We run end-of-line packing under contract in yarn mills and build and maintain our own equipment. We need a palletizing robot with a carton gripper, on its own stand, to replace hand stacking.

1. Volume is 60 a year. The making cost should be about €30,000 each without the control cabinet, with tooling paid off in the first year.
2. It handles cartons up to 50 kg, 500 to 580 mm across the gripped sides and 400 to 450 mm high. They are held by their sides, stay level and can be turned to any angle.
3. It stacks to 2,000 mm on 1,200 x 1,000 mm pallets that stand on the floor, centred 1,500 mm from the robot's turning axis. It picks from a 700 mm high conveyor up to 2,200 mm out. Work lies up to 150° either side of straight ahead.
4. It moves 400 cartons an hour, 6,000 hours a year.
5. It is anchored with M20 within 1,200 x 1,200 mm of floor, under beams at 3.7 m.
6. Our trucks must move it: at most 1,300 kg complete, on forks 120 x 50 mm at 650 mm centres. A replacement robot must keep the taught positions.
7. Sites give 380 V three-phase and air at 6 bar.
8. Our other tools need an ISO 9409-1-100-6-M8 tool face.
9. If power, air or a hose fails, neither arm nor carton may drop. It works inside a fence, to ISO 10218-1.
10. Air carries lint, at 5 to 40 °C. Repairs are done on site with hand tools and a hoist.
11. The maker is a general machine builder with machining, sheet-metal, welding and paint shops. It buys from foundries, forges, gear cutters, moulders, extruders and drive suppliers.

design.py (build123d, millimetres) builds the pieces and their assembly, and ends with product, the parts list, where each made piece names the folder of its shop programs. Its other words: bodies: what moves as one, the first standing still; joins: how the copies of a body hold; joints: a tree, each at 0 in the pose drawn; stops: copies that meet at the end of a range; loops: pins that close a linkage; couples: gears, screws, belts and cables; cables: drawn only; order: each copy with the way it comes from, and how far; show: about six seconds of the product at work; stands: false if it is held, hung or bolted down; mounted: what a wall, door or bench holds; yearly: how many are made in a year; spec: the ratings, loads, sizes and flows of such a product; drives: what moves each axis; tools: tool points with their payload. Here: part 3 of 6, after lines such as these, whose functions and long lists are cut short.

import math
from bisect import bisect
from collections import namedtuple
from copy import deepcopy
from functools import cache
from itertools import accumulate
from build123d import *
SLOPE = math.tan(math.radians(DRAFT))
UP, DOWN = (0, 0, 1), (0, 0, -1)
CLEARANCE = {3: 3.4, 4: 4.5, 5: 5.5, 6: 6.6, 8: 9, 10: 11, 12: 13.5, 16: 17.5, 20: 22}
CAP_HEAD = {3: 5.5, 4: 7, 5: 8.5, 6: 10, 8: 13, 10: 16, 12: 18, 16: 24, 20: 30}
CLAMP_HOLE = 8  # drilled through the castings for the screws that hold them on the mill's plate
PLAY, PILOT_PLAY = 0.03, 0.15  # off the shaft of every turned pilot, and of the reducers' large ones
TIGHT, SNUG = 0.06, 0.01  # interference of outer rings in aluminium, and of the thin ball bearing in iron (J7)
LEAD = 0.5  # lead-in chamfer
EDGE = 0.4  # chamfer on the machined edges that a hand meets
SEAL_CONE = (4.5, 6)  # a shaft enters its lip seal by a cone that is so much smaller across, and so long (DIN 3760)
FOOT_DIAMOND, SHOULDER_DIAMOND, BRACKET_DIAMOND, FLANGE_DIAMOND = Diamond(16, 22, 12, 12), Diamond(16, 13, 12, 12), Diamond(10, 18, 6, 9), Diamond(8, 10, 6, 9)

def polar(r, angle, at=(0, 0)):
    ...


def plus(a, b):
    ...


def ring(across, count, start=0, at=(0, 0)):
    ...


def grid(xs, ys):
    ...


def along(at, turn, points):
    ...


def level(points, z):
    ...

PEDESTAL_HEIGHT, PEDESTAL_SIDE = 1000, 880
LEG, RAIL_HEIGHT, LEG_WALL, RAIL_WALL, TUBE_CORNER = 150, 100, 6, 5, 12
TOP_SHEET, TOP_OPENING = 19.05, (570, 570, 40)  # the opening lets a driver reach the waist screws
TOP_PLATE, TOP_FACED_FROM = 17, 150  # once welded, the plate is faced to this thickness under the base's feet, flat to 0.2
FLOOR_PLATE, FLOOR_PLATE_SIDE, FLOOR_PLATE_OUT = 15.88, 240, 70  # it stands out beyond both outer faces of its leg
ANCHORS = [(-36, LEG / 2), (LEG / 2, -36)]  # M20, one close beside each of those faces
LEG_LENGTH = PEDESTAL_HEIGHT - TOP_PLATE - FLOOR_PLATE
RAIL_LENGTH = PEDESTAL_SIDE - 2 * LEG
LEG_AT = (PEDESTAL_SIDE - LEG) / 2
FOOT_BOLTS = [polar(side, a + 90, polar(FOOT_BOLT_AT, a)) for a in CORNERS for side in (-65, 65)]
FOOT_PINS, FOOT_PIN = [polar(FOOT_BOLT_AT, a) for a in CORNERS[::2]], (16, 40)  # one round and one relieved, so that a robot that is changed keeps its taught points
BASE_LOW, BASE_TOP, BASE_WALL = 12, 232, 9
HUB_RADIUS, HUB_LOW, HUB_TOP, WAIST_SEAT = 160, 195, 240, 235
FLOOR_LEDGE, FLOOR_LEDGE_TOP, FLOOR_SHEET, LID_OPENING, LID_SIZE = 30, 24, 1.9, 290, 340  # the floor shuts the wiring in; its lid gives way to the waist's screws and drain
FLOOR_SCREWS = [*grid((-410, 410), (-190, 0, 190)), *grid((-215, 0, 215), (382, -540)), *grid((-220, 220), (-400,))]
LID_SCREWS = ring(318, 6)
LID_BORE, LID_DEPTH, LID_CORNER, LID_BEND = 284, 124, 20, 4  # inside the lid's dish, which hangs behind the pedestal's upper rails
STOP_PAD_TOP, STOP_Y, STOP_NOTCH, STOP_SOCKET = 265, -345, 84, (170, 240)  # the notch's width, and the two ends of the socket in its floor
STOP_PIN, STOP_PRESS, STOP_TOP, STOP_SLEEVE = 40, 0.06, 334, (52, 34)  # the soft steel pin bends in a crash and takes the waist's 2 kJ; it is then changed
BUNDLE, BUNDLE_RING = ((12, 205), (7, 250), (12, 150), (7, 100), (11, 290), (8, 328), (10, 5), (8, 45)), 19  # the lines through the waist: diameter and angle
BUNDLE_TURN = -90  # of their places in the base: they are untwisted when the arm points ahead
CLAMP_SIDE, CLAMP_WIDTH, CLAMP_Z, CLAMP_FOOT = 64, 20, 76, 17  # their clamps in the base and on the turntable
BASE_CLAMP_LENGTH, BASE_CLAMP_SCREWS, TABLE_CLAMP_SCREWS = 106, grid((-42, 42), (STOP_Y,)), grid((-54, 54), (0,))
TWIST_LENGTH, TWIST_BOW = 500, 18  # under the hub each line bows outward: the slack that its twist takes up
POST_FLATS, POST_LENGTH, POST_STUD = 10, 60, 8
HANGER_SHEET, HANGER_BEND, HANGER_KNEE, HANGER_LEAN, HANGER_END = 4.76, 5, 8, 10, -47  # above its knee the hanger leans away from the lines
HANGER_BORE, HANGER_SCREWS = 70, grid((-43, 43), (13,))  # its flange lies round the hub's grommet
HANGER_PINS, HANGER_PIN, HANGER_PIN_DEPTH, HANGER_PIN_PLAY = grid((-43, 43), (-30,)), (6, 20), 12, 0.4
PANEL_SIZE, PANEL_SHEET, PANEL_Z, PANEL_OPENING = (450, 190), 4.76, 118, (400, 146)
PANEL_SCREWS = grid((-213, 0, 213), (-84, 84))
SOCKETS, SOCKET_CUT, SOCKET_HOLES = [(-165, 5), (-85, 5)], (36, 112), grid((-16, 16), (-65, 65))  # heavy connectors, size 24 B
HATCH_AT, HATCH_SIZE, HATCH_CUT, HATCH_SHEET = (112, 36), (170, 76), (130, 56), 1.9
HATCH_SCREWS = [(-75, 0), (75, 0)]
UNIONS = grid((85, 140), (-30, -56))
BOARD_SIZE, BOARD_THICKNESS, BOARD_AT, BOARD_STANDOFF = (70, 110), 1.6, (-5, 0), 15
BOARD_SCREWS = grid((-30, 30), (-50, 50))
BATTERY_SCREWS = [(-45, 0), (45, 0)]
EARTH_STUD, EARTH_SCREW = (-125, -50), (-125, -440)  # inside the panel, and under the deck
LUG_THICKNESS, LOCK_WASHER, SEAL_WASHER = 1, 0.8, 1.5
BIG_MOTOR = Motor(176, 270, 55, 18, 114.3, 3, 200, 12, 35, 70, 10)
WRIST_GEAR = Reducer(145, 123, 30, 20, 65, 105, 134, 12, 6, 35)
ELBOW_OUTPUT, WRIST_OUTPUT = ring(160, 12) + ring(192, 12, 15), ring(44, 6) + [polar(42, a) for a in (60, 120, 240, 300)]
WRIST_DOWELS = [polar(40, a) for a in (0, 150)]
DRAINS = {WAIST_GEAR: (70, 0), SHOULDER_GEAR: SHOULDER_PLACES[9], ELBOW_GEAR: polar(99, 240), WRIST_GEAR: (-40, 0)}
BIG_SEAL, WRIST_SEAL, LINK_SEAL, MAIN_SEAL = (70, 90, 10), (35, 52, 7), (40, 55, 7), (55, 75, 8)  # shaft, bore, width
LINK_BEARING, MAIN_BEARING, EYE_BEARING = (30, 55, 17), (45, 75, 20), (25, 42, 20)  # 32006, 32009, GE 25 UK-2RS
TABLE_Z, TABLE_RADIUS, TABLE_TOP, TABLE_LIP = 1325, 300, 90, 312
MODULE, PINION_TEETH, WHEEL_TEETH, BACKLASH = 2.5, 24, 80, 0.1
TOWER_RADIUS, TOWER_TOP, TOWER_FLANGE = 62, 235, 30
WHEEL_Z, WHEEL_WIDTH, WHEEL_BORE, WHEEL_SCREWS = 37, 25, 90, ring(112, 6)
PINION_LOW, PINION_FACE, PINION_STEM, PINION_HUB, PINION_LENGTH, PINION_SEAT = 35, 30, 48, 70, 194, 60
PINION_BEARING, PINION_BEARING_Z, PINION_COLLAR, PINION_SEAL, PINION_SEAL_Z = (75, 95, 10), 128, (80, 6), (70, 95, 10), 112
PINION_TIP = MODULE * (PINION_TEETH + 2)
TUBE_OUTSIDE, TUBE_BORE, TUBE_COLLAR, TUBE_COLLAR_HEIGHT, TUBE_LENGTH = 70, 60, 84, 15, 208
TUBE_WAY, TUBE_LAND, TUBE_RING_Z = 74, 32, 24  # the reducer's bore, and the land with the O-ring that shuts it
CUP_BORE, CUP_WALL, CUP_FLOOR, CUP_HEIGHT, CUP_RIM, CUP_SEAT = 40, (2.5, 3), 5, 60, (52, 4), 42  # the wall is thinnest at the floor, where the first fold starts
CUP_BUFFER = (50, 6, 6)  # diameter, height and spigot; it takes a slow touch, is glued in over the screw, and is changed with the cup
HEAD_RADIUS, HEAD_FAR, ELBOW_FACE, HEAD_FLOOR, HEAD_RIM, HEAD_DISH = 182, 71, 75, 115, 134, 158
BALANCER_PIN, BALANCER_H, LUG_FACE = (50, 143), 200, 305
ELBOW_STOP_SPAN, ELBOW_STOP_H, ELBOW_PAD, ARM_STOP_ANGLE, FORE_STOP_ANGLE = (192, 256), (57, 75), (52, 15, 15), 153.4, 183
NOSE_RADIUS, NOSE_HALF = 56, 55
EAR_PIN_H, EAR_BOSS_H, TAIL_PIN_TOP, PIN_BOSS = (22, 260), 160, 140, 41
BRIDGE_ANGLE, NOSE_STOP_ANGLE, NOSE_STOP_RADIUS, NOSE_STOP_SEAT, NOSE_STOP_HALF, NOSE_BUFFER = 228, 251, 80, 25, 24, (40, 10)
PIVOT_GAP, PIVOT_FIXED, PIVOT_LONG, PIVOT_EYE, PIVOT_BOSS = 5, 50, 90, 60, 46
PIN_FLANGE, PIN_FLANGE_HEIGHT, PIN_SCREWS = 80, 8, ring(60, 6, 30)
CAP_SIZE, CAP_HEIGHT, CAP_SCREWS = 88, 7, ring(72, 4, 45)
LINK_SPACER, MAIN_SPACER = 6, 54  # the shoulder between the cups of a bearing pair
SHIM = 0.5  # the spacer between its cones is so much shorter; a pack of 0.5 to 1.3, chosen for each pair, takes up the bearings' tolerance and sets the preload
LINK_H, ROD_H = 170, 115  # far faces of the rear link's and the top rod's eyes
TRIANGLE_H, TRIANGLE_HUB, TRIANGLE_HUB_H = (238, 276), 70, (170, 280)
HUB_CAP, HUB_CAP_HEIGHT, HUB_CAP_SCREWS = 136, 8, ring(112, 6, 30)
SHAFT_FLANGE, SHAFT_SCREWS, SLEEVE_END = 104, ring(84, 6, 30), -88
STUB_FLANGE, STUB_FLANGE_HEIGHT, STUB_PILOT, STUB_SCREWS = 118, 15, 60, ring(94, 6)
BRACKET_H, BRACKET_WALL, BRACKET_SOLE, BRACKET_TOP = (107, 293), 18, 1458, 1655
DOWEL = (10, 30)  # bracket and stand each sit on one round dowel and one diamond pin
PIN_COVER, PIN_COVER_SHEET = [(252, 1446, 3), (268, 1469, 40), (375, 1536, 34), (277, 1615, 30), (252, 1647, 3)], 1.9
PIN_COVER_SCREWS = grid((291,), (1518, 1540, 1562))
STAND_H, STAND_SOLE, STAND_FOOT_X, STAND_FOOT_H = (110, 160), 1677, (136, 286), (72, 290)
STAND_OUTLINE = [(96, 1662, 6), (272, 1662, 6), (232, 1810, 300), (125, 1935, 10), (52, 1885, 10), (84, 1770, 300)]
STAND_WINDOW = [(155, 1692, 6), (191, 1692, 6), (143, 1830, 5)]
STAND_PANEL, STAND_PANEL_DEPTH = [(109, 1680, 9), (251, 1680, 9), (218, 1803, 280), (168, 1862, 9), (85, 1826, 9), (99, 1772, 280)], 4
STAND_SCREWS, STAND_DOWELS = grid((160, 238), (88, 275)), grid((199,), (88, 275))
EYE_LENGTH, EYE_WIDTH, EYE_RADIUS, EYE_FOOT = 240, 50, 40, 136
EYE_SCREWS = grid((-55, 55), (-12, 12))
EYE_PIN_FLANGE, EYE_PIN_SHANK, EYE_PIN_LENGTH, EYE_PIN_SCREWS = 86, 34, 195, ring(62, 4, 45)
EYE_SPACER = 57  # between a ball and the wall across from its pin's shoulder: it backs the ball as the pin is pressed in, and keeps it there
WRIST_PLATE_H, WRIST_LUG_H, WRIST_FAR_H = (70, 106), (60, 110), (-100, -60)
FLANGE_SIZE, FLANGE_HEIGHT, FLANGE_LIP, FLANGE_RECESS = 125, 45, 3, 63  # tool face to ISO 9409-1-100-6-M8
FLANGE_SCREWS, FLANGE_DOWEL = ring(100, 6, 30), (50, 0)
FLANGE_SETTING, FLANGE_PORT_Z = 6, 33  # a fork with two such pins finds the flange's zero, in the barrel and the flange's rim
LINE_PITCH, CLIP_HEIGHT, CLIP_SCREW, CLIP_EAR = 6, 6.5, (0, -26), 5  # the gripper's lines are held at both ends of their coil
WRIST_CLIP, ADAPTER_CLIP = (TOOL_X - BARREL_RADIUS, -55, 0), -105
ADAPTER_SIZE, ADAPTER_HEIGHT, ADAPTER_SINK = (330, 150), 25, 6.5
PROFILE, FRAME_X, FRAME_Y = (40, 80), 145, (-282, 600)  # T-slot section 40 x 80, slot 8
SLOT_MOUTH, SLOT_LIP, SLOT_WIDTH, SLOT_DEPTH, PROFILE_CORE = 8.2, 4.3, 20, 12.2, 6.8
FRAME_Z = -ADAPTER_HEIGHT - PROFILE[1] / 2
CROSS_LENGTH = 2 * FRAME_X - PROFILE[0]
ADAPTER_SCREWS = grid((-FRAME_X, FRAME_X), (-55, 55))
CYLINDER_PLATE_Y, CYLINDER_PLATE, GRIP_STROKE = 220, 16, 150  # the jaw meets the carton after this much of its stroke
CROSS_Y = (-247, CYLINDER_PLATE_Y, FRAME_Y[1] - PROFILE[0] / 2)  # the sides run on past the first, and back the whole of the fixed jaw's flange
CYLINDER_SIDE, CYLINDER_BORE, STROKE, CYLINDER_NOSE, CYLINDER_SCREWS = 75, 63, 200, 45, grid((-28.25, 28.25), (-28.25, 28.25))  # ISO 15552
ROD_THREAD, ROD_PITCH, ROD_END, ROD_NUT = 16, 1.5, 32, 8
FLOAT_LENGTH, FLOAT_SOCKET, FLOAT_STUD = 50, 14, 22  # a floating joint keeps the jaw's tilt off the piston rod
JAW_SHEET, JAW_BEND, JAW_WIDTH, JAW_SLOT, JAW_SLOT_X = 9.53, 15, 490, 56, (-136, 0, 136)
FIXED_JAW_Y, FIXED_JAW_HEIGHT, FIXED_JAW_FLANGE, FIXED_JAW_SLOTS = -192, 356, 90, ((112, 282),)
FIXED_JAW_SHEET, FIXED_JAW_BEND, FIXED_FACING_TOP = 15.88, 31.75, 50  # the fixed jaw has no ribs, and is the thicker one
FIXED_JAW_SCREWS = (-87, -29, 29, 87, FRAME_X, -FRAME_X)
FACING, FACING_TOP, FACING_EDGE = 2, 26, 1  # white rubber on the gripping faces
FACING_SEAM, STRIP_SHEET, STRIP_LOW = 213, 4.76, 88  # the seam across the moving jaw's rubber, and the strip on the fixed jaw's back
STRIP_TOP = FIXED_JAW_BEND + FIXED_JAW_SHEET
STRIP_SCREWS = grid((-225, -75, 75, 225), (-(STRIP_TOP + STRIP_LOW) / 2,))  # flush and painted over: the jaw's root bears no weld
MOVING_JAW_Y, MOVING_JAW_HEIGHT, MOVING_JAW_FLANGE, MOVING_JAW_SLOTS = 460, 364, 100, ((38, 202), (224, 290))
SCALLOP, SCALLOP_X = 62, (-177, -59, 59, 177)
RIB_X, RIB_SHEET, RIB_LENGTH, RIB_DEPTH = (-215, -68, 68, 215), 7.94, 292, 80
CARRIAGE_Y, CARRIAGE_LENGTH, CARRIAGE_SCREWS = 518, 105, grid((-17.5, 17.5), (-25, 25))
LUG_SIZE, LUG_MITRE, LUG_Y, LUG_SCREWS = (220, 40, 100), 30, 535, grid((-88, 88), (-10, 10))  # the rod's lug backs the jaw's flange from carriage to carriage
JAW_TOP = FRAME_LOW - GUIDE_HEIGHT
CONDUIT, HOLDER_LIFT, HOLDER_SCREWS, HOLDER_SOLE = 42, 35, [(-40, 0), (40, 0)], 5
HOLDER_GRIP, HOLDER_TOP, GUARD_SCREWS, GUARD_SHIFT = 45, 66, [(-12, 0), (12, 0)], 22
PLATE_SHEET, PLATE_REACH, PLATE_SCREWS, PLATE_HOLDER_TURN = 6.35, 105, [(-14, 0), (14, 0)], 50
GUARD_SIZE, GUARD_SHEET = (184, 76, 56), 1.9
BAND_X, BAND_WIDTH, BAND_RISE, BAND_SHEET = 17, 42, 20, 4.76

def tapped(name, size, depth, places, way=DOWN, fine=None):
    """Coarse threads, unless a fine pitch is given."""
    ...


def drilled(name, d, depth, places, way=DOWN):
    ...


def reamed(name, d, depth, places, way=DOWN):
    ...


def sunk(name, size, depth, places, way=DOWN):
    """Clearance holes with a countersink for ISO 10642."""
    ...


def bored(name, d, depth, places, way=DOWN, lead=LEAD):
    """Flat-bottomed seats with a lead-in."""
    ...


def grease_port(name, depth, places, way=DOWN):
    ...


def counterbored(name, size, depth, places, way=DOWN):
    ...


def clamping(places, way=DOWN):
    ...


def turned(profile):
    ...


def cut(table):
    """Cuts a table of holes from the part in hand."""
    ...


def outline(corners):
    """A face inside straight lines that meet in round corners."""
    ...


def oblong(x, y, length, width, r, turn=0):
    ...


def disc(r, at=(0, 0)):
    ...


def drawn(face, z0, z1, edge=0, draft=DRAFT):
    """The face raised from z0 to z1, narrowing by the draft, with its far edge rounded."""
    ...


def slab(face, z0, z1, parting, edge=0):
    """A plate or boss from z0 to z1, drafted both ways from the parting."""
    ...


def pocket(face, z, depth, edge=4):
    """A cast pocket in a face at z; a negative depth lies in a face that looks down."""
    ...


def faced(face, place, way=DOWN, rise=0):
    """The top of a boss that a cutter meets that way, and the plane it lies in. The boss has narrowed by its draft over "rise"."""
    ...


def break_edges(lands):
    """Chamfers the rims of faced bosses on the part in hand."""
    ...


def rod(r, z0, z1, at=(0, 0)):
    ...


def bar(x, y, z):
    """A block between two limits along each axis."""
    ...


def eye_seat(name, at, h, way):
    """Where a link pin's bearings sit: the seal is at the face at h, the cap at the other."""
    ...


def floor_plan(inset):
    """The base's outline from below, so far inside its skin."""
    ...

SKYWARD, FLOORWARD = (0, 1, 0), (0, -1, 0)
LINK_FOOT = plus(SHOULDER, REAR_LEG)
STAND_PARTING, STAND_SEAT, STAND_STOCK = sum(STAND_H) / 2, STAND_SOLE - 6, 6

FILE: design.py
STAND_HOLES = [
    *eye_seat("link", LINK_FOOT, LINK_H - PIVOT_GAP, DOWN),
    clamping(level([(112, 1808), (172, 1830), (126, 1705), (224, 1712)], STAND_H[1] + 1)), clamping([(x, STAND_SOLE + 1, 215) for x in (160, 238)], FLOORWARD),
    counterbored("spot faces", 12, STAND_SOLE - STAND_SEAT, [(x, STAND_SOLE, h) for x, h in STAND_SCREWS], FLOORWARD),
    drilled("foot screws", CLEARANCE[12], STAND_SOLE - BRACKET_TOP + 1, [(x, BRACKET_TOP, h) for x, h in STAND_SCREWS], SKYWARD),
    reamed("foot dowels", DOWEL[0], STAND_SOLE - BRACKET_TOP + 1, [(x, BRACKET_TOP, h) for x, h in STAND_DOWELS], SKYWARD)]
STAND_FACES = [faced(disc(PIVOT_BOSS + 4), (*LINK_FOOT, h), way, h - STAND_PARTING) for h, way in ((LINK_H - PIVOT_GAP - PIVOT_EYE, UP), (LINK_H - PIVOT_GAP, DOWN))]


def stand_blank(stock=0):
    with BuildPart() as stand:
        add(slab(outline(STAND_OUTLINE), *STAND_H, STAND_PARTING, 5))
        add([pocket(outline(STAND_PANEL), h, side * STAND_PANEL_DEPTH, 2) for h, side in zip(STAND_H, (-1, 1))], mode=Mode.SUBTRACT)
        window = outline(STAND_WINDOW)
        add([drawn(window, STAND_H[1] + 1, STAND_PARTING, draft=4), drawn(window, STAND_H[0] - 1, STAND_PARTING, draft=4)], mode=Mode.SUBTRACT)
        add(slab(disc(PIVOT_BOSS + 4, LINK_FOOT), LINK_H - PIVOT_GAP - PIVOT_EYE - stock, LINK_H - PIVOT_GAP + stock, STAND_PARTING))
        foot = oblong(sum(STAND_FOOT_X) / 2, (BRACKET_TOP + STAND_SOLE - STAND_STOCK) / 2, STAND_FOOT_X[1] - STAND_FOOT_X[0], STAND_SOLE - BRACKET_TOP + STAND_STOCK, 5)
        add(slab(outline(foot), STAND_FOOT_H[0], STAND_FOOT_H[1] + stock, STAND_PARTING))
        if not stock:
            split(bisect_by=Plane((0, BRACKET_TOP, 0), z_dir=SKYWARD))
    return stand.part


@cache
def make_link_stand():
    with BuildPart() as stand:
        add(stand_blank())
        break_edges(STAND_FACES)
        cut(STAND_HOLES)
    return stand.part


# ---------------------------------------------------------------- balancer eye (X from its pin toward the gas spring)
EYE_SEAT = EYE_WIDTH / 2 + 8
EYE_HOLES = [
    bored("bearing seat", EYE_BEARING[1] - TIGHT, EYE_SEAT, [(0, 0, EYE_WIDTH / 2)]),
    bored("shoulder", EYE_BEARING[1] - 4, EYE_WIDTH - EYE_SEAT, [(0, 0, -EYE_WIDTH / 2)], UP),
    tapped("spring screws", 8, 18, [(EYE_LENGTH, y, h) for y, h in EYE_SCREWS], (-1, 0, 0))]


def eye_blank(stock=0):
    with BuildPart() as eye:
        half, end = EYE_FOOT / 2, EYE_LENGTH + 12
        add(slab(outline([(-5, -32, 10), (150, -34, 120), (205, -half, 20), (end, -half, 8), (end, half, 8), (205, half, 20), (150, 34, 120), (-5, 32, 10)]),
                 -EYE_WIDTH / 2 + 2, EYE_WIDTH / 2 - 2, 0, 6))
        add(slab(disc(EYE_RADIUS), -EYE_WIDTH / 2 - stock, EYE_WIDTH / 2 + stock, 0))
        for lean in (-SLOPE, SLOPE) if stock else (0,):
            split(bisect_by=Plane((EYE_LENGTH + stock, 0, 0), z_dir=(-1, 0, lean)))
    return eye.part


@cache
def make_balancer_eye():
    with BuildPart() as eye:
        add(eye_blank())
        cut(EYE_HOLES)
    return eye.part


# ================================================================ turned pieces
def eased(profile, smallest, size=LEAD):
    """The profile, given counter-clockwise, with its outer corners chamfered from the smallest diameter up."""
    points = []
    for a, b, c in zip(profile[-1:] + profile[:-1], profile, profile[1:] + profile[:1]):
        u, v = (Vector(*b) - Vector(*a)), (Vector(*c) - Vector(*b))
        if 2 * b[0] >= smallest and u.normalized().cross(v.normalized()).Z > 0.9 and min(u.length, v.length) > 2.5 * size:
            points += [tuple(Vector(*b) - u.normalized() * size)[:2], tuple(Vector(*b) + v.normalized() * size)[:2]]
        else:
            points.append(b)
    return points


def steps(outside, inside=None, smallest=1):
    """A stepped profile from (diameter, z0, z1) of each length outside and inside, all from the low end up."""
    out = [(d / 2, z) for d, *ends in outside for z in sorted(set(ends))]
    bore = [(d / 2, z) for d, *ends in inside or [(0, outside[0][1], outside[-1][2])] for z in sorted(set(ends))]
    return eased(out + bore[::-1], smallest)


def entering(d, z0, z1):
    """The lengths of a seal's track whose high end enters the seal."""
    return [(d, z0, z1 - SEAL_CONE[1]), (d - SEAL_CONE[0], z1, z1)]


def round_piece(profile, holes=()):
    with BuildPart() as piece:
        with BuildSketch(Plane.XZ):
            Polygon(*profile, align=None)
        revolve(axis=Axis.Z)
        cut(holes)
    return piece.part


# A link pivot has z = 0 on the inner face of the eye that holds its bearings.
LINK_CONES = (LINK_SEAL[2], LINK_SEAL[2] + 2 * LINK_BEARING[2] + LINK_SPACER)
LINK_WASHER, MAIN_WASHER, PULL_UP = 7, 8, 0.5  # a journal ends short of its last cone, so that the washer clamps


def pin_profile(fixed):
    seat = -PIVOT_GAP - fixed
    return steps([(PIN_FLANGE, seat - PIN_FLANGE_HEIGHT, seat), (LINK_SEAL[0] - PLAY, seat, LINK_CONES[0]), (LINK_BEARING[0], LINK_CONES[0], LINK_CONES[1] - PULL_UP)])


def pin_holes(fixed):
    return [sunk("flange screws", 6, PIN_FLANGE_HEIGHT + 1, level(PIN_SCREWS, -PIVOT_GAP - fixed - PIN_FLANGE_HEIGHT), UP), tapped("end screw", 10, 22, [(0, 0, LINK_CONES[1] - PULL_UP)])]


@cache
def make_link_pin():
    return round_piece(pin_profile(PIVOT_FIXED), pin_holes(PIVOT_FIXED))


@cache
def make_long_link_pin():
    return round_piece(pin_profile(PIVOT_LONG), pin_holes(PIVOT_LONG))


LINK_SPACER_PROFILE = steps([(LINK_BEARING[0] + 7, 0, LINK_SPACER - SHIM)], [(LINK_BEARING[0] + 0.2, 0, LINK_SPACER - SHIM)])
MAIN_SPACER_PROFILE = steps([(MAIN_BEARING[0] + 8, 0, MAIN_SPACER - SHIM)], [(MAIN_BEARING[0] + 0.2, 0, MAIN_SPACER - SHIM)])
LINK_WASHER_SIZE, MAIN_WASHER_SIZE = 40, 54
LINK_WASHER_PROFILE, LINK_WASHER_HOLES = steps([(LINK_WASHER_SIZE, 0, LINK_WASHER)]), [sunk("end screw", 10, LINK_WASHER + 1, [(0, 0, LINK_WASHER)])]
MAIN_WASHER_PROFILE, MAIN_WASHER_HOLES = steps([(MAIN_WASHER_SIZE, 0, MAIN_WASHER)]), [sunk("end screw", 12, MAIN_WASHER + 1, [(0, 0, MAIN_WASHER)])]
LINK_CAP_PROFILE = steps([(LINK_BEARING[1] - TIGHT - PLAY, -3, 0), (CAP_SIZE, 0, CAP_HEIGHT)])
LINK_CAP_HOLES = [sunk("screws", 5, CAP_HEIGHT + 1, level(CAP_SCREWS, CAP_HEIGHT))]
HUB_CAP_PROFILE = steps([(MAIN_BEARING[1] - TIGHT - PLAY, -3, 0), (HUB_CAP, 0, HUB_CAP_HEIGHT)], [(62, -3, 2), (0, 2, HUB_CAP_HEIGHT)])
HUB_CAP_HOLES = [sunk("screws", 6, HUB_CAP_HEIGHT + 1, level(HUB_CAP_SCREWS, HUB_CAP_HEIGHT))]


@cache
def make_link_spacer():
    return round_piece(LINK_SPACER_PROFILE)


@cache
def make_main_spacer():
    return round_piece(MAIN_SPACER_PROFILE)


@cache
def make_link_washer():
    return round_piece(LINK_WASHER_PROFILE, LINK_WASHER_HOLES)


@cache
def make_main_washer():
    return round_piece(MAIN_WASHER_PROFILE, MAIN_WASHER_HOLES)


@cache
def make_link_cap():
    return round_piece(LINK_CAP_PROFILE, LINK_CAP_HOLES)


@cache
def make_hub_cap():
    return round_piece(HUB_CAP_PROFILE, HUB_CAP_HOLES)


# Stub, wrist shaft and sleeve are drawn at their h.
STUB_CONES = (TRIANGLE_HUB_H[0] + MAIN_SEAL[2], TRIANGLE_HUB_H[1] - MAIN_SEAL[2])
STUB_TOP = HEAD_FLOOR + STUB_FLANGE_HEIGHT
STUB_PROFILE = steps([(STUB_PILOT - PLAY, HEAD_FLOOR - 5, HEAD_FLOOR), (STUB_FLANGE, HEAD_FLOOR, STUB_TOP), (MAIN_SEAL[0] - PLAY, STUB_TOP, STUB_CONES[0]),
                      (MAIN_BEARING[0], STUB_CONES[0], STUB_CONES[1] - PULL_UP)])
STUB_HOLES = [drilled("flange screws", CLEARANCE[10], STUB_FLANGE_HEIGHT + 1, level(STUB_SCREWS, HEAD_FLOOR), UP), tapped("end screw", 12, 26, [(0, 0, STUB_CONES[1] - PULL_UP)])]
NOSE_CONE = NOSE_HALF - MAIN_SEAL[2]
SHAFT_TOP = WRIST_LUG_H[1] + PIN_FLANGE_HEIGHT
SHAFT_PROFILE = steps([(MAIN_BEARING[0], SLEEVE_END + PULL_UP, NOSE_CONE), (MAIN_SEAL[0] - PLAY, NOSE_CONE, WRIST_LUG_H[1]), (SHAFT_FLANGE, WRIST_LUG_H[1], SHAFT_TOP)])
SHAFT_HOLES = [sunk("flange screws", 6, PIN_FLANGE_HEIGHT + 1, level(SHAFT_SCREWS, SHAFT_TOP)), tapped("end screw", 12, 26, [(0, 0, SLEEVE_END + PULL_UP)], UP)]
SLEEVE_PROFILE = steps([(MAIN_SEAL[0] - PLAY, SLEEVE_END, -NOSE_CONE)], [(MAIN_BEARING[0] + PLAY, SLEEVE_END, -NOSE_CONE)])
EYE_PIN_JOURNAL, EYE_PIN_SHOULDER = EYE_BEARING[0] + 0.02, BALANCER_H + EYE_BEARING[2] / 2 - LUG_FACE
EYE_PIN_SEAT = (EYE_PIN_SHOULDER - EYE_BEARING[2] - 3, EYE_PIN_SHOULDER)
EYE_PIN_PROFILE = steps([(EYE_BEARING[0] - PLAY, -EYE_PIN_LENGTH, EYE_PIN_SEAT[0]), (EYE_PIN_JOURNAL, EYE_PIN_SEAT[0] + 1.5, EYE_PIN_SEAT[1]),
                         (EYE_PIN_SHANK - PLAY, EYE_PIN_SHOULDER, 0), (EYE_PIN_FLANGE, 0, PIN_FLANGE_HEIGHT)])
EYE_PIN_HOLES = [sunk("flange screws", 6, PIN_FLANGE_HEIGHT + 1, level(EYE_PIN_SCREWS, PIN_FLANGE_HEIGHT))]
EYE_SPACER_PROFILE = steps([(EYE_BEARING[0] + 6, 0, EYE_SPACER)], [(EYE_BEARING[0] + 0.4, 0, EYE_SPACER)])
STOP_PIN_PROFILE = steps([(STOP_PIN + STOP_PRESS, 0, STOP_TOP - STOP_SOCKET[0])])
EAR_PIN_PROFILE = steps([(STOP_PIN + STOP_PRESS, 0, EAR_PIN_H[1] - EAR_PIN_H[0])])
CUP_PROFILE = steps([(CUP_BORE + 2 * CUP_WALL[0], 0, CUP_FLOOR), (CUP_BORE + 2 * CUP_WALL[1], CUP_FLOOR + 10, CUP_HEIGHT - CUP_RIM[1]), (CUP_RIM[0], CUP_HEIGHT - CUP_RIM[1], CUP_HEIGHT)],
                    [(0, 0, CUP_FLOOR), (CUP_BORE, CUP_FLOOR, CUP_HEIGHT)])
CUP_HOLES = [drilled("screw", CLEARANCE[8], CUP_FLOOR + 1, [(0, 0, 0)], UP)]
TUBE_PROFILE = steps([(TUBE_COLLAR + TIGHT, 0, TUBE_COLLAR_HEIGHT), (TUBE_WAY - PILOT_PLAY, TUBE_COLLAR_HEIGHT, TUBE_LAND), *entering(TUBE_OUTSIDE, TUBE_LAND, TUBE_LENGTH)], [(TUBE_BORE, 0, TUBE_LENGTH)])
TUBE_GROOVE = (TUBE_WAY - 4.9, TUBE_RING_Z - 2, TUBE_RING_Z + 2)
FLANGE_FLOOR, FLANGE_SEAT = 8, FLANGE_HEIGHT - 16
FLANGE_PROFILE = steps([(FLANGE_SIZE, 0, FLANGE_HEIGHT + FLANGE_LIP)],
                       [(FLANGE_RECESS, 0, FLANGE_FLOOR), (0, FLANGE_FLOOR, FLANGE_HEIGHT), (WRIST_GEAR.output, FLANGE_HEIGHT, FLANGE_HEIGHT + FLANGE_LIP)])
FLANGE_HOLES = [counterbored("reducer screws", 8, FLANGE_SEAT, level(WRIST_OUTPUT, 0), UP),
                drilled("reducer screws", CLEARANCE[8], FLANGE_HEIGHT - FLANGE_SEAT + 1, level(WRIST_OUTPUT, FLANGE_SEAT), UP),
                tapped("tool screws", 8, 17, level(FLANGE_SCREWS, 0), UP), reamed("tool dowel", 8, 10, [(*FLANGE_DOWEL, 0)], UP)]
FLANGE_PORTS = [*grease_port("drain", FLANGE_SIZE / 2 + DRAINS[WRIST_GEAR][0] + 2, [(-FLANGE_SIZE / 2, 0, FLANGE_PORT_Z)], (1, 0, 0)),
                drilled("drain", 5, FLANGE_HEIGHT - FLANGE_PORT_Z, [(*DRAINS[WRIST_GEAR], FLANGE_HEIGHT)]),
                reamed("setting hole", FLANGE_SETTING, 10, [(0, -FLANGE_SIZE / 2, FLANGE_PORT_Z)], (0, 1, 0))]
FLANGE_DOWEL_HOLES = [reamed("reducer dowel", FLANGE_DIAMOND.shank, FLANGE_DIAMOND.depth + 1, [(*WRIST_DOWELS[0], FLANGE_HEIGHT)])]
CENTRING_DEPTH, CENTRING_BORE = 6, 45
CENTRING_PROFILE = steps([(FLANGE_RECESS - PLAY, -CENTRING_DEPTH, FLANGE_FLOOR - 0.5)], [(CENTRING_BORE, -CENTRING_DEPTH, FLANGE_FLOOR - 0.5)])


@cache
def make_elbow_stub():
    return round_piece(STUB_PROFILE, STUB_HOLES)


@cache
def make_wrist_shaft():
    return round_piece(SHAFT_PROFILE, SHAFT_HOLES)


@cache
def make_wrist_sleeve():
    return round_piece(SLEEVE_PROFILE)


@cache
def make_balancer_pin():
    return round_piece(EYE_PIN_PROFILE, EYE_PIN_HOLES)


@cache
def make_balancer_spacer():
    return round_piece(EYE_SPACER_PROFILE)


@cache
def make_stop_pin():
    return round_piece(STOP_PIN_PROFILE)


@cache
def make_ear_pin():
    return round_piece(EAR_PIN_PROFILE)


@cache
def make_crush_cup():
    return round_piece(CUP_PROFILE, CUP_HOLES)


@cache
def make_cable_tube():
    with BuildPart() as tube:
        add(round_piece(TUBE_PROFILE))
        add(rod(TUBE_WAY, *TUBE_GROOVE[1:]) - rod(TUBE_GROOVE[0] / 2, *TUBE_GROOVE[1:]), mode=Mode.SUBTRACT)
    return tube.part


@cache
def make_tool_flange():
    return round_piece(FLANGE_PROFILE, FLANGE_HOLES + FLANGE_PORTS + FLANGE_DOWEL_HOLES)


@cache
def make_centring_ring():
    return round_piece(CENTRING_PROFILE)


# ---------------------------------------------------------------- waist gears
def tooth_gaps(teeth, z0, z1):
    """The spaces between 20 degree involute teeth; a tooth stands on +X."""
    pitch = MODULE * teeth / 2
    base, root, tip = pitch * math.cos(math.radians(20)), pitch - 1.25 * MODULE, pitch + MODULE + 0.3
    involute = lambda r: math.tan(math.acos(base / r)) - math.acos(base / r)
    half = lambda r: math.degrees((math.pi * MODULE / 2 + BACKLASH) / (2 * pitch) - involute(pitch) + involute(max(r, base)))
    radii = [max(base, root) + (tip - max(base, root)) * k / 4 for k in range(5)]
    with BuildPart() as gap:
        with BuildSketch(Plane.XY.offset(z0)):
            with BuildLine():
                for side in (-1, 1):
                    Spline([polar(r, side * half(r)) for r in radii])
                    if root < base:
                        Line(polar(root, side * half(base)), polar(base, side * half(base)))
                for r in (root, tip):
                    Line(polar(r, -half(r)), polar(r, half(r)))
            make_face()
        extrude(amount=z1 - z0)
    return [gap.part.rotate(Axis.Z, 360 * (k + 0.5) / teeth) for k in range(teeth)]


WHEEL_PROFILE = steps([(MODULE * (WHEEL_TEETH + 2), 0, WHEEL_WIDTH)], [(WHEEL_BORE, 0, WHEEL_WIDTH)])
WHEEL_HOLES = [drilled("screws", CLEARANCE[6], WHEEL_WIDTH + 1, level(WHEEL_SCREWS, WHEEL_WIDTH))]
PINION_FLOOR = TOWER_TOP - BIG_MOTOR.reach - PINION_LOW
KEY_TOP = 3.3  # keyway to DIN 6885, beyond the bore
PINION_NECK_END, PINION_SHOULDER = PINION_FACE + 28, PINION_BEARING_Z + PINION_BEARING[2] - PINION_LOW
PINION_TRACK = (PINION_NECK_END + SEAL_CONE[1], PINION_SHOULDER - PINION_BEARING[2] - 2)
PINION_PROFILE = steps([(PINION_TIP, 0, PINION_FACE), (PINION_STEM, PINION_FACE, PINION_NECK_END), (PINION_SEAL[0] - SEAL_CONE[0], PINION_NECK_END, PINION_NECK_END),
                        (PINION_SEAL[0], *PINION_TRACK), (PINION_BEARING[0], PINION_TRACK[1], PINION_SHOULDER), (PINION_COLLAR[0], PINION_SHOULDER, PINION_SHOULDER + PINION_COLLAR[1]),
                        (PINION_HUB, PINION_SHOULDER + PINION_COLLAR[1], PINION_LENGTH)],
                       [(CAP_HEAD[10] + 2, 0, PINION_SEAT), (CLEARANCE[10], PINION_SEAT, PINION_FLOOR), (BIG_MOTOR.shaft, PINION_FLOOR, PINION_LENGTH)], smallest=BIG_MOTOR.shaft)
PINION_KEYWAY = (PINION_LENGTH - 50, PINION_LENGTH)


@cache
def make_waist_wheel():
    with BuildPart() as wheel:
        add(round_piece(WHEEL_PROFILE, WHEEL_HOLES))
        add(tooth_gaps(WHEEL_TEETH, -1, WHEEL_WIDTH + 1), mode=Mode.SUBTRACT)
    return wheel.part


@cache
def make_waist_pinion():
    with BuildPart() as pinion:
        add(round_piece(PINION_PROFILE))
        add(tooth_gaps(PINION_TEETH, -1, PINION_FACE + 1), mode=Mode.SUBTRACT)
        add(bar((0, BIG_MOTOR.shaft / 2 + KEY_TOP), (-BIG_MOTOR.key / 2, BIG_MOTOR.key / 2), PINION_KEYWAY), mode=Mode.SUBTRACT)
    return pinion.part

# ================================================================ pedestal, plates and sheet
def plate(face, thickness, holes=(), broken=None):
    """Its outline is chamfered on the side that "broken" points to."""
    with BuildPart() as piece:
        extrude(face, amount=thickness, dir=UP)
        if broken:
            chamfer(piece.faces().sort_by(Axis((0, 0, 0), broken))[-1].outer_wire().edges(), EDGE)
        cut(holes)
    return piece.part


def box_tube(width, height, wall, length):
    with BuildPart() as tube:
        with BuildSketch():
            RectangleRounded(width, height, TUBE_CORNER)
            RectangleRounded(width - 2 * wall, height - 2 * wall, TUBE_CORNER - wall, mode=Mode.SUBTRACT)
        extrude(amount=length)
    return tube.part


@cache
def make_pedestal_leg():
    with BuildPart() as leg:
        add(box_tube(LEG, LEG, LEG_WALL, LEG_LENGTH))
        cut(LEG_HOLES)
    return leg.part


@cache
def make_pedestal_rail():
    with BuildPart() as rail:
        add(box_tube(LEG, RAIL_HEIGHT, RAIL_WALL, RAIL_LENGTH))
        cut(RAIL_HOLES)
    return rail.part


LEG_HOLES = [drilled("vent", 8, LEG_WALL + 1, [(LEG / 2, 0, 160)], (-1, 0, 0))]
RAIL_HOLES = [drilled("vent", 8, RAIL_WALL + 1, [(0, -RAIL_HEIGHT / 2, RAIL_LENGTH / 2)], (0, 1, 0))]
TOP_PLATE_HOLES = [drilled("clamping holes", CLAMP_HOLE, TOP_SHEET + 1, level(grid((-LEG_AT, LEG_AT), (-110, 110)), TOP_SHEET)),
                   tapped("base screws", 16, TOP_PLATE + 4, level(FOOT_BOLTS, TOP_PLATE)),
                   *(reamed("locating pin", d, TOP_PLATE + 2, [(*at, TOP_PLATE)]) for at, d in zip(FOOT_PINS, (FOOT_PIN[0], FOOT_DIAMOND.shank)))]


def top_plate_flat():
    with BuildSketch() as flat:
        RectangleRounded(PEDESTAL_SIDE, PEDESTAL_SIDE, TUBE_CORNER)
        RectangleRounded(*TOP_OPENING, mode=Mode.SUBTRACT)
    return flat.face()


@cache
def make_top_plate():
    with BuildPart() as top:
        extrude(top_plate_flat(), amount=TOP_SHEET, dir=UP)
        with BuildSketch(Plane.XY.offset(TOP_PLATE)):
            Rectangle(PEDESTAL_SIDE, PEDESTAL_SIDE)
            Rectangle(PEDESTAL_SIDE, 2 * TOP_FACED_FROM, mode=Mode.SUBTRACT)
        extrude(amount=TOP_SHEET - TOP_PLATE, mode=Mode.SUBTRACT)
        step_feet = top.edges().filter_by(lambda e: abs(abs(e.center().Y) - TOP_FACED_FROM) + abs(e.center().Z - TOP_PLATE) < 0.01)
        chamfer(top.edges().filter_by(Plane.XY) - step_feet, EDGE)
        cut(TOP_PLATE_HOLES)
    return top.part


def floor_plate_flat():
    """Its origin is the pedestal's outer corner."""
    with BuildSketch() as flat:
        with Locations((-FLOOR_PLATE_OUT, -FLOOR_PLATE_OUT)):
            RectangleRounded(FLOOR_PLATE_SIDE, FLOOR_PLATE_SIDE, TUBE_CORNER, align=Align.MIN)
        with Locations(*ANCHORS):
            Circle(CLEARANCE[20] / 2, mode=Mode.SUBTRACT)
    return flat.face()


@cache
def make_floor_plate():
    return plate(floor_plate_flat(), FLOOR_PLATE)


Clinch = namedtuple("Clinch", "thread hole body height")
LID_NUT, HANGER_NUT = Clinch(5, 6.4, 8.7, 2), Clinch(6, 8.7, 11, 4)


def base_floor_flat():
    with BuildSketch() as flat:
        add(floor_plan(BASE_WALL + 2))
        Circle(LID_OPENING / 2, mode=Mode.SUBTRACT)
        with Locations(*FLOOR_SCREWS):
            Circle(CLEARANCE[6] / 2, mode=Mode.SUBTRACT)
        with Locations(*LID_SCREWS):
            Circle(LID_NUT.hole / 2, mode=Mode.SUBTRACT)
    return flat.face()


@cache
def make_base_floor():
    return plate(base_floor_flat(), FLOOR_SHEET, broken=DOWN)


def screwed_flat(face, size, screws):
    with BuildSketch() as flat:
        add(face)
        with Locations(*screws):
            Circle(CLEARANCE[size] / 2, mode=Mode.SUBTRACT)
    return flat.face()


LID_HOLES = [drilled("screws", CLEARANCE[5], FLOOR_SHEET + 1, level(LID_SCREWS, FLOOR_SHEET))]


def lid_line(skin=0):
    """The dish from its middle to its rim, so far outside its inner face."""
    r, top, low = LID_BORE / 2 + skin, FLOOR_SHEET - skin, FLOOR_SHEET - LID_DEPTH - skin
    with BuildLine(mode=Mode.PRIVATE) as line:
        FilletPolyline((0, low), (r, low), (r, top), (LID_SIZE / 2, top), radius=(LID_CORNER + skin, LID_BEND + FLOOR_SHEET - skin))
    return line.wire()


@cache
def make_floor_lid():
    inner, outer = lid_line(), lid_line(FLOOR_SHEET)
    with BuildPart() as lid:
        with BuildSketch(Plane.XZ):
            with BuildLine():
                add([inner, outer])
                for end in (0, 1):
                    Line(inner @ end, outer @ end)
            make_face()
        revolve(axis=Axis.Z)
        cut(LID_HOLES)
    return lid.part


# The hanger is drawn where it stands in the base; its line is the middle of its sheet, in Y and Z.
TABLE_CLAMP_Z = TABLE_TOP + POST_LENGTH + CLAMP_FOOT
HANGER_LOW = TABLE_Z - PEDESTAL_HEIGHT + TABLE_CLAMP_Z - TWIST_LENGTH - CLAMP_WIDTH
HANGER_Y, HANGER_TOP = (CLAMP_SIDE + HANGER_SHEET) / 2, HUB_LOW - HANGER_SHEET / 2
HANGER_LINE = [(HANGER_Y, HANGER_LOW), (HANGER_Y, HANGER_KNEE), (HANGER_Y + (HANGER_TOP - HANGER_KNEE) * math.tan(math.radians(HANGER_LEAN)), HANGER_TOP), (HANGER_END, HANGER_TOP)]
HANGER_NUTS = [(x, CLAMP_SIDE / 2 + HANGER_SHEET, HANGER_LOW + CLAMP_WIDTH / 2) for x, _ in BASE_CLAMP_SCREWS]
HANGER_HOLES = [bored("grommet", HANGER_BORE, HANGER_SHEET + 1, [(0, 0, HUB_LOW)], lead=0), drilled("screws", CLEARANCE[6], HANGER_SHEET + 1, level(HANGER_SCREWS, HUB_LOW)),
                drilled("pins", HANGER_PIN[0] + HANGER_PIN_PLAY, HANGER_SHEET + 1, level(HANGER_PINS, HUB_LOW)), drilled("nuts", HANGER_NUT.hole, HANGER_SHEET + 1, HANGER_NUTS, (0, -1, 0))]


@cache
def make_clamp_hanger():
    with BuildPart() as hanger:
        with BuildSketch(Plane.YZ):
            with BuildLine():
                FilletPolyline(*HANGER_LINE, radius=HANGER_BEND + HANGER_SHEET / 2)
            trace(line_width=HANGER_SHEET)
        extrude(amount=BASE_CLAMP_LENGTH / 2, both=True)
        cut(HANGER_HOLES)
    return hanger.part


def pin_cover_flat():
    return screwed_flat(outline(PIN_COVER), 4, PIN_COVER_SCREWS)


@cache
def make_pin_cover():
    return plate(pin_cover_flat(), PIN_COVER_SHEET)


BOARD_POSTS = [plus(BOARD_AT, p) for p in BOARD_SCREWS]
PANEL_HOLES = [tapped("connector screws", 4, PANEL_SHEET + 2, level([plus(at, p) for at in SOCKETS for p in SOCKET_HOLES], PANEL_SHEET)),
               tapped("hatch screws", 5, PANEL_SHEET + 2, level([plus(HATCH_AT, p) for p in HATCH_SCREWS], PANEL_SHEET)),
               tapped("air unions", 10, PANEL_SHEET + 3, level(UNIONS, PANEL_SHEET)),
               drilled("board standoffs", 4.2, PANEL_SHEET + 1, level(BOARD_POSTS, PANEL_SHEET)), drilled("earth stud", 6, PANEL_SHEET + 1, [(*EARTH_STUD, PANEL_SHEET)])]


def panel_flat():
    with BuildSketch() as flat:
        RectangleRounded(*PANEL_SIZE, 8)
        with Locations(*SOCKETS):
            RectangleRounded(*SOCKET_CUT, 3, mode=Mode.SUBTRACT)
        with Locations(HATCH_AT):
            RectangleRounded(*HATCH_CUT, 6, mode=Mode.SUBTRACT)
        with Locations(*PANEL_SCREWS):
            Circle(CLEARANCE[6] / 2, mode=Mode.SUBTRACT)
    return flat.face()


@cache
def make_connector_panel():
    return plate(panel_flat(), PANEL_SHEET, PANEL_HOLES, broken=UP)


def hatch_flat():
    with BuildSketch() as flat:
        RectangleRounded(*HATCH_SIZE, 6)
        with Locations(*HATCH_SCREWS):
            Circle(CLEARANCE[5] / 2, mode=Mode.SUBTRACT)
        with Locations(*BATTERY_SCREWS):
            Circle(CLEARANCE[4] / 2, mode=Mode.SUBTRACT)
    return flat.face()


@cache
def make_battery_hatch():
    return plate(hatch_flat(), HATCH_SHEET)


PLATE_HOLDER = (0, PLATE_REACH)
PLATE_HOLES = [tapped("holder screws", 6, PLATE_SHEET + 2, level(along(PLATE_HOLDER, PLATE_HOLDER_TURN, HOLDER_SCREWS), PLATE_SHEET))]


def holder_plate_flat():
    head = along(PLATE_HOLDER, PLATE_HOLDER_TURN, [(-5, -26), (54, -26), (54, 26), (-54, 26)])
    with BuildSketch() as flat:
        add(outline([(-26, -12, 6), (26, -12, 6), *((*p, 8) for p in head), (-26, 45, 12)]))
        with Locations(*PLATE_SCREWS):
            Circle(CLEARANCE[6] / 2, mode=Mode.SUBTRACT)
    return flat.face()


@cache
def make_holder_plate():
    return plate(holder_plate_flat(), PLATE_SHEET, PLATE_HOLES)


GUARD_BEND = 2


@cache
def make_conduit_guard():
    """A channel; z = 0 is the inside of its web, and its legs point down."""
    length, width, depth = GUARD_SIZE
    with BuildPart() as guard:
        with BuildSketch(Plane.YZ):
            with Locations((0, GUARD_SHEET)):
                RectangleRounded(width, 3 * depth, GUARD_BEND + GUARD_SHEET, align=(Align.CENTER, Align.MAX))
            RectangleRounded(width - 2 * GUARD_SHEET, 3 * depth, GUARD_BEND, align=(Align.CENTER, Align.MAX), mode=Mode.SUBTRACT)
        extrude(amount=length / 2, both=True)
        split(bisect_by=Plane.XY.offset(GUARD_SHEET - depth))
        cut([drilled("screws", CLEARANCE[5], GUARD_SHEET + 1, [(x - GUARD_SHIFT, y, GUARD_SHEET) for x, y in GUARD_SCREWS])])
    return guard.part


def band_flat():
    half, low = BAND_WIDTH / 2, -GUARD_SIZE[1] / 2 + 2
    return outline([(-half, low, 2), (half, low, 2), (half, BAND_RISE - low, half - 2), (-half, BAND_RISE - low, half - 2)])


@cache
def make_guard_band():
    return plate(band_flat(), BAND_SHEET)


@cache
def make_brake_board():
    with BuildPart() as board:
        with BuildSketch():
            Rectangle(*BOARD_SIZE)
            with Locations(*BOARD_SCREWS):
                Circle(1.6, mode=Mode.SUBTRACT)
        extrude(amount=BOARD_THICKNESS)
    return board.part


# ================================================================ gripper
ADAPTER_HOLES = [bored("centring ring", FLANGE_RECESS, CENTRING_DEPTH, [(0, 0, 0)]), reamed("dowel", 8, 12, [(*FLANGE_DOWEL, 0)]),
                 drilled("frame screws", CLEARANCE[8], ADAPTER_HEIGHT + 1, level(ADAPTER_SCREWS, 0)),
                 drilled("flange screws", CLEARANCE[8], ADAPTER_HEIGHT + 1, level(FLANGE_SCREWS, 0)),
                 counterbored("frame screws", 8, ADAPTER_SINK, level(ADAPTER_SCREWS, 0)), counterbored("flange screws", 8, 9, level(FLANGE_SCREWS, -ADAPTER_HEIGHT), UP),
                 tapped("line clip", 5, 13, [(ADAPTER_CLIP - CLIP_SCREW[1], ADAPTER_SIZE[1] / 2, -ADAPTER_HEIGHT / 2)], (0, -1, 0))]


@cache
def make_adapter_plate():
    with BuildPart() as adapter:
        Box(*ADAPTER_SIZE, ADAPTER_HEIGHT, align=(Align.CENTER, Align.CENTER, Align.MAX))
        chamfer(adapter.edges().filter_by(Plane.XY), EDGE)
        cut(ADAPTER_HOLES)
    return adapter.part


PROFILE_CORES = (-PROFILE[0] / 2, PROFILE[0] / 2)


def profile_section():
    """Outline and voids of the T-slot section, as lists of points."""
    w, h = PROFILE[0] / 2, PROFILE[1] / 2
    half = [(SLOT_MOUTH / 2, 0), (SLOT_MOUTH / 2, SLOT_LIP), (SLOT_WIDTH / 2, SLOT_LIP), (SLOT_WIDTH / 2, 7), (4.5, SLOT_DEPTH)]
    slot = [(-u, v) for u, v in half] + half[::-1]
    side = [*along((0, -h), 0, slot), (w - 3, -h), (w - 1, 1 - h), (w, 3 - h), *(p for y in PROFILE_CORES for p in along((w, y), 90, slot)), (w, h - 3), (w - 1, h - 1), (w - 3, h)]
    void = [(-17, -7), (-12, -7), (-6, -13), (6, -13), (12, -7), (17, -7)]
    return side + [(-x, -y) for x, y in side], [void + [(-x, -y) for x, y in void], *(ring(PROFILE_CORE, 16, at=(0, y)) for y in PROFILE_CORES)]


def profile_bar(length, holes):
    outside, voids = profile_section()
    with BuildPart() as piece:
        with BuildSketch():
            Polygon(*outside, align=None)
            for void in voids:
                Polygon(*void, align=None, mode=Mode.SUBTRACT)
        extrude(amount=length)
        cut(holes)
    return piece.part


SIDE_LENGTH = FRAME_Y[1] - FRAME_Y[0]
SIDE_JOINTS = grid(PROFILE_CORES, [y - FRAME_Y[0] for y in CROSS_Y])
SIDE_HOLES = [counterbored("corner screws", 8, SLOT_DEPTH, [(PROFILE[0] / 2, y, z) for y, z in SIDE_JOINTS], (-1, 0, 0)),
              drilled("corner screws", CLEARANCE[8], PROFILE[0] - SLOT_DEPTH, [(PROFILE[0] / 2 - SLOT_DEPTH, y, z) for y, z in SIDE_JOINTS], (-1, 0, 0))]
CROSS_HOLES = [tapped("corner screws", 8, 22, [(0, y, z) for y in PROFILE_CORES], way) for z, way in ((0, UP), (CROSS_LENGTH, DOWN))]


@cache
def make_frame_side():
    return profile_bar(SIDE_LENGTH, SIDE_HOLES)


@cache
def make_frame_end():
    return profile_bar(CROSS_LENGTH, CROSS_HOLES)


CYLINDER_PLATE_HOLES = [bored("cylinder nose", CYLINDER_NOSE, CYLINDER_PLATE, [(0, 0, CYLINDER_PLATE / 2)]),
                        drilled("cylinder screws", CLEARANCE[8], CYLINDER_PLATE + 1, level(CYLINDER_SCREWS, CYLINDER_PLATE / 2)),
                        *(tapped("frame screws", 8, 22, [(s * CROSS_LENGTH / 2, y, 0) for y in PROFILE_CORES], (-s, 0, 0)) for s in (-1, 1))]
LUG_HOLES = [tapped("floating joint", ROD_THREAD, FLOAT_STUD + 4, [(0, FRAME_Z - JAW_TOP, LUG_SIZE[1] / 2)], fine=ROD_PITCH),
             tapped("jaw screws", 8, 20, [(x, 0, z) for x, z in LUG_SCREWS], (0, 1, 0))]


@cache
def make_cylinder_plate():
    with BuildPart() as piece:
        Box(CROSS_LENGTH, PROFILE[1], CYLINDER_PLATE)
        cut(CYLINDER_PLATE_HOLES)
    return piece.part


@cache
def make_rod_lug():
    with BuildPart() as lug:
        with BuildSketch():
            Trapezoid(LUG_SIZE[0], LUG_SIZE[2], 90 - LUG_MITRE, align=(Align.CENTER, Align.MIN))
        extrude(amount=LUG_SIZE[1] / 2, both=True)
        cut(LUG_HOLES)
    return lug.part


# A jaw's gripping face is y = 0, its top z = 0, and its flange points along +Y.
FIXED_JAW_HOLES = [drilled("frame screws", CLEARANCE[8], FIXED_JAW_SHEET + 1, [(x, FIXED_JAW_Y - CROSS_Y[0], 0) for x in FIXED_JAW_SCREWS]),
                   tapped("strip screws", 5, FIXED_JAW_SHEET + 2, [(x, 0, z) for x, z in STRIP_SCREWS], (0, 1, 0))]
STRIP_HOLES = [sunk("screws", 5, STRIP_SHEET + 1, level(STRIP_SCREWS, 0), UP)]
LUG_BOLTS = [plus((0, LUG_Y), p) for p in LUG_SCREWS]
CARRIAGE_BOLTS = [plus((x, CARRIAGE_Y), p) for x in (-FRAME_X, FRAME_X) for p in CARRIAGE_SCREWS]
MOVING_JAW_HOLES = [drilled("carriage screws", CLEARANCE[6], JAW_SHEET + 1, [(x, y - MOVING_JAW_Y, 0) for x, y in CARRIAGE_BOLTS]),
                    drilled("lug screws", CLEARANCE[8], JAW_SHEET + 1, [(x, y - MOVING_JAW_Y, 0) for x, y in LUG_BOLTS])]


def jaw_openings(height, slots, scallops):
    """Slots and scallops, as seen on the jaw's face."""
    with BuildSketch() as openings:
        for top, bottom in slots:
            with Locations(*[(x, -(top + bottom) / 2) for x in JAW_SLOT_X]):
                SlotOverall(bottom - top, JAW_SLOT, rotation=90)
        for x in scallops:
            with Locations((x, -height)):
                Circle(SCALLOP / 2)
    return openings.sketch


def jaw(sheet, bend, height, flange, slots, scallops, holes):
    with BuildPart() as piece:
        with BuildSketch(Plane.YZ) as section:
            Polygon((0, 0), (0, -height), (sheet, -height), (sheet, -sheet), (flange, -sheet), (flange, 0), align=None)
            fillet(section.vertices().sort_by_distance((0, 0))[0], bend + sheet)
            fillet(section.vertices().sort_by_distance((sheet, -sheet))[0], bend)
        extrude(amount=JAW_WIDTH / 2, both=True)
        extrude(Plane.XZ * jaw_openings(height, slots, scallops), amount=sheet + 1, both=True, mode=Mode.SUBTRACT)
        cut(holes)
    return piece.part


@cache
def make_fixed_jaw():
    return jaw(FIXED_JAW_SHEET, FIXED_JAW_BEND, FIXED_JAW_HEIGHT, FIXED_JAW_FLANGE, FIXED_JAW_SLOTS, (), FIXED_JAW_HOLES)


@cache
def make_moving_jaw():
    return jaw(JAW_SHEET, JAW_BEND, MOVING_JAW_HEIGHT, MOVING_JAW_FLANGE, MOVING_JAW_SLOTS, SCALLOP_X, MOVING_JAW_HOLES)


def facing_flat(top, height, slots, scallops):
    with BuildSketch() as flat:
        with Locations((0, -top)):
            RectangleRounded(JAW_WIDTH - 2 * FACING_EDGE, height - top - FACING_EDGE, 4, align=(Align.CENTER, Align.MAX))
        add(jaw_openings(height, slots, scallops), mode=Mode.SUBTRACT)
    return flat.face()


FIXED_FACING, MOVING_FACING = (FIXED_FACING_TOP, FIXED_JAW_HEIGHT, FIXED_JAW_SLOTS, ()), (FACING_TOP, FACING_SEAM, MOVING_JAW_SLOTS[:1], ())
LOWER_FACING = (FACING_SEAM + FACING_EDGE, MOVING_JAW_HEIGHT, MOVING_JAW_SLOTS[1:], SCALLOP_X)


@cache
def make_fixed_facing():
    return plate(facing_flat(*FIXED_FACING), FACING)


@cache
def make_moving_facing():
    return plate(facing_flat(*MOVING_FACING), FACING)


@cache
def make_lower_facing():
    return plate(facing_flat(*LOWER_FACING), FACING)


def strip_flat():
    return outline(oblong(0, -(STRIP_TOP + STRIP_LOW) / 2, JAW_WIDTH, STRIP_LOW - STRIP_TOP, 2))


@cache
def make_jaw_strip():
    return plate(strip_flat(), STRIP_SHEET, STRIP_HOLES, broken=DOWN)


def rib_flat():
    with BuildSketch() as flat:
        Polygon((0, -JAW_BEND - 2), (0, -RIB_LENGTH), (8, -RIB_LENGTH), (RIB_DEPTH, -15), (RIB_DEPTH, 0), (JAW_BEND + 2, 0), align=None)
    return flat.face()


@cache
def make_jaw_rib():
    return plate(rib_flat(), RIB_SHEET)


# ================================================================ bought pieces, modelled simply
def lathed(outside, inside=None, holes=()):
    return round_piece(steps(outside, inside), holes)


def hexagon(across, z0, z1):
    with BuildPart() as part:
        with BuildSketch(Plane.XY.offset(z0)):
            RegularPolygon(across / 2, 6, major_radius=False)
        extrude(amount=z1 - z0)
    return part.part


KEY_SIZE = {3: 2.5, 4: 3, 5: 4, 6: 5, 8: 6, 10: 8, 12: 10, 16: 14, 20: 17}


@cache
def make_cap_screw(size, length):
    """ISO 4762."""
    r, head = size / 2, CAP_HEAD[size] / 2
    with BuildPart() as screw:
        add(turned([(0, -length), (r - 0.4, -length), (r, 0.4 - length), (r, 0), (head, 0), (head, 0.9 * size), (head - 0.1 * size, size), (0, size)]))
        add(hexagon(KEY_SIZE[size], 0.45 * size, size), mode=Mode.SUBTRACT)
    return screw.part


@cache
def make_sunk_screw(size, length):
    """ISO 10642."""
    r = size / 2
    with BuildPart() as screw:
        add(turned([(0, -length), (r - 0.4, -length), (r, 0.4 - length), (r, -0.62 * size), (1.12 * size, 0), (0, 0)]))
        add(hexagon(KEY_SIZE[size] - (1 if size < 10 else 2), -0.4 * size, 0), mode=Mode.SUBTRACT)
    return screw.part


@cache
def make_dowel(d, length):
    return lathed([(d, 0, length)])


@cache
def make_relieved_pin(size):
    """It is pressed in up to its head, which bears only along Y."""
    r = size.d / 2
    with BuildPart() as pin:
        add(lathed([(size.shank + 2 * SNUG, -size.depth, 0), (size.d - SNUG, 0, size.head - r / 2), (size.d - r / 4, size.head, size.head)]))
        with BuildSketch():
            Circle(r + 1)
            Polygon((7 / 8 * r, 0), (0, 1.5 * r), (-7 / 8 * r, 0), (0, -1.5 * r), align=None, mode=Mode.SUBTRACT)
        extrude(amount=size.head, mode=Mode.SUBTRACT)
    return pin.part


@cache
def make_rod_nut():
    return hexagon(24, 0, ROD_NUT) - rod(ROD_THREAD / 2, 0, ROD_NUT)


@cache
def make_washer(bore, outside, thickness):
    return rod(outside / 2, 0, thickness) - rod(bore / 2, 0, thickness)


@cache
def make_earth_stud():
    return rod(3, 0, 16)


@cache
def make_earth_nut():
    return hexagon(10, 0, 5.2) - rod(3, 0, 5.2)


@cache
def make_earth_lug():
    """A ring terminal; its wire leaves along +X."""
    return make_washer(6.4, 12, LUG_THICKNESS) + bar((5, 12), (-3, 3), (0, LUG_THICKNESS)) + Plane((0, 0, 3.2), z_dir=(1, 0, 0)) * rod(2.9, 10, 22)


@cache
def make_cable_bush(hole):
    """It lines a hole from z = 0 down."""
    return lathed([(hole, -18, 0), (hole + 8, 0, 3)], [(hole - 5, -18, 3)])


@cache
def make_standoff():
    return rod(2.1, 0, BOARD_STANDOFF) - rod(1.5, 0, BOARD_STANDOFF)


@cache
def make_grease_nipple():
    return rod(4, -6, 0) + hexagon(10, 0, 4) + turned([(0, 4), (2.2, 4), (2.2, 7), (3.2, 9), (2.2, 11), (0, 11)])


@cache
def make_grease_plug():
    return rod(4, -8, 0) - hexagon(4, -3, 0)


@cache
def make_buffer():
    r, height = NOSE_BUFFER[0] / 2, NOSE_BUFFER[1]
    return rod(4, -8, 0) + turned([(0, 0), (r, 0), (r - 1, height - 2), (r - 4, height), (0, height)])


@cache
def make_cup_buffer():
    across, height, spigot = CUP_BUFFER
    return lathed([(CUP_BORE, -spigot, 0), (across, 0, height - 3), (across - 6, height, height)])


@cache
def make_elbow_pad():
    return drawn(outline(oblong(0, 0, *ELBOW_PAD[:2], 3)), 0, ELBOW_PAD[2], 2, 0)


@cache
def make_clinch_nut(size):
    return rod(size.hole / 2, -0.9, 0) + rod(size.body / 2, 0, size.height) - rod(size.thread / 2, -1, size.height + 1)


POST_HOLES = [tapped("clamp screw", 6, 12, [(0, 0, POST_LENGTH)])]


@cache
def make_clamp_post():
    with BuildPart() as post:
        add([hexagon(POST_FLATS, 0, POST_LENGTH), rod(3, -POST_STUD, 0)])
        cut(POST_HOLES)
    return post.part


def bundle_clamp(length, turn):
    """A split frame with a rubber insert for each line; the lines run along Z."""
    with BuildPart() as clamp:
        with BuildSketch():
            RectangleRounded(length, CLAMP_SIDE, 3)
            for d, angle in BUNDLE:
                with Locations(polar(BUNDLE_RING, angle + turn)):
                    Circle(d / 2, mode=Mode.SUBTRACT)
        extrude(amount=CLAMP_WIDTH)
    return clamp.part


@cache
def make_base_clamp():
    with BuildPart() as clamp:
        add(bundle_clamp(BASE_CLAMP_LENGTH, BUNDLE_TURN))
        cut([drilled("screws", CLEARANCE[6], CLAMP_SIDE + 1, [(x, CLAMP_SIDE / 2, CLAMP_WIDTH / 2) for x, _ in BASE_CLAMP_SCREWS], (0, -1, 0))])
    return clamp.part


@cache
def make_turntable_clamp():
    with BuildPart() as clamp:
        add(bundle_clamp(2 * TABLE_CLAMP_SCREWS[1][0] + 20, 0))
        add([rod(9, -CLAMP_FOOT, 0, at) for at in TABLE_CLAMP_SCREWS])
        cut([drilled("screws", CLEARANCE[6], CLAMP_WIDTH + CLAMP_FOOT + 1, level(TABLE_CLAMP_SCREWS, CLAMP_WIDTH))])
    return clamp.part
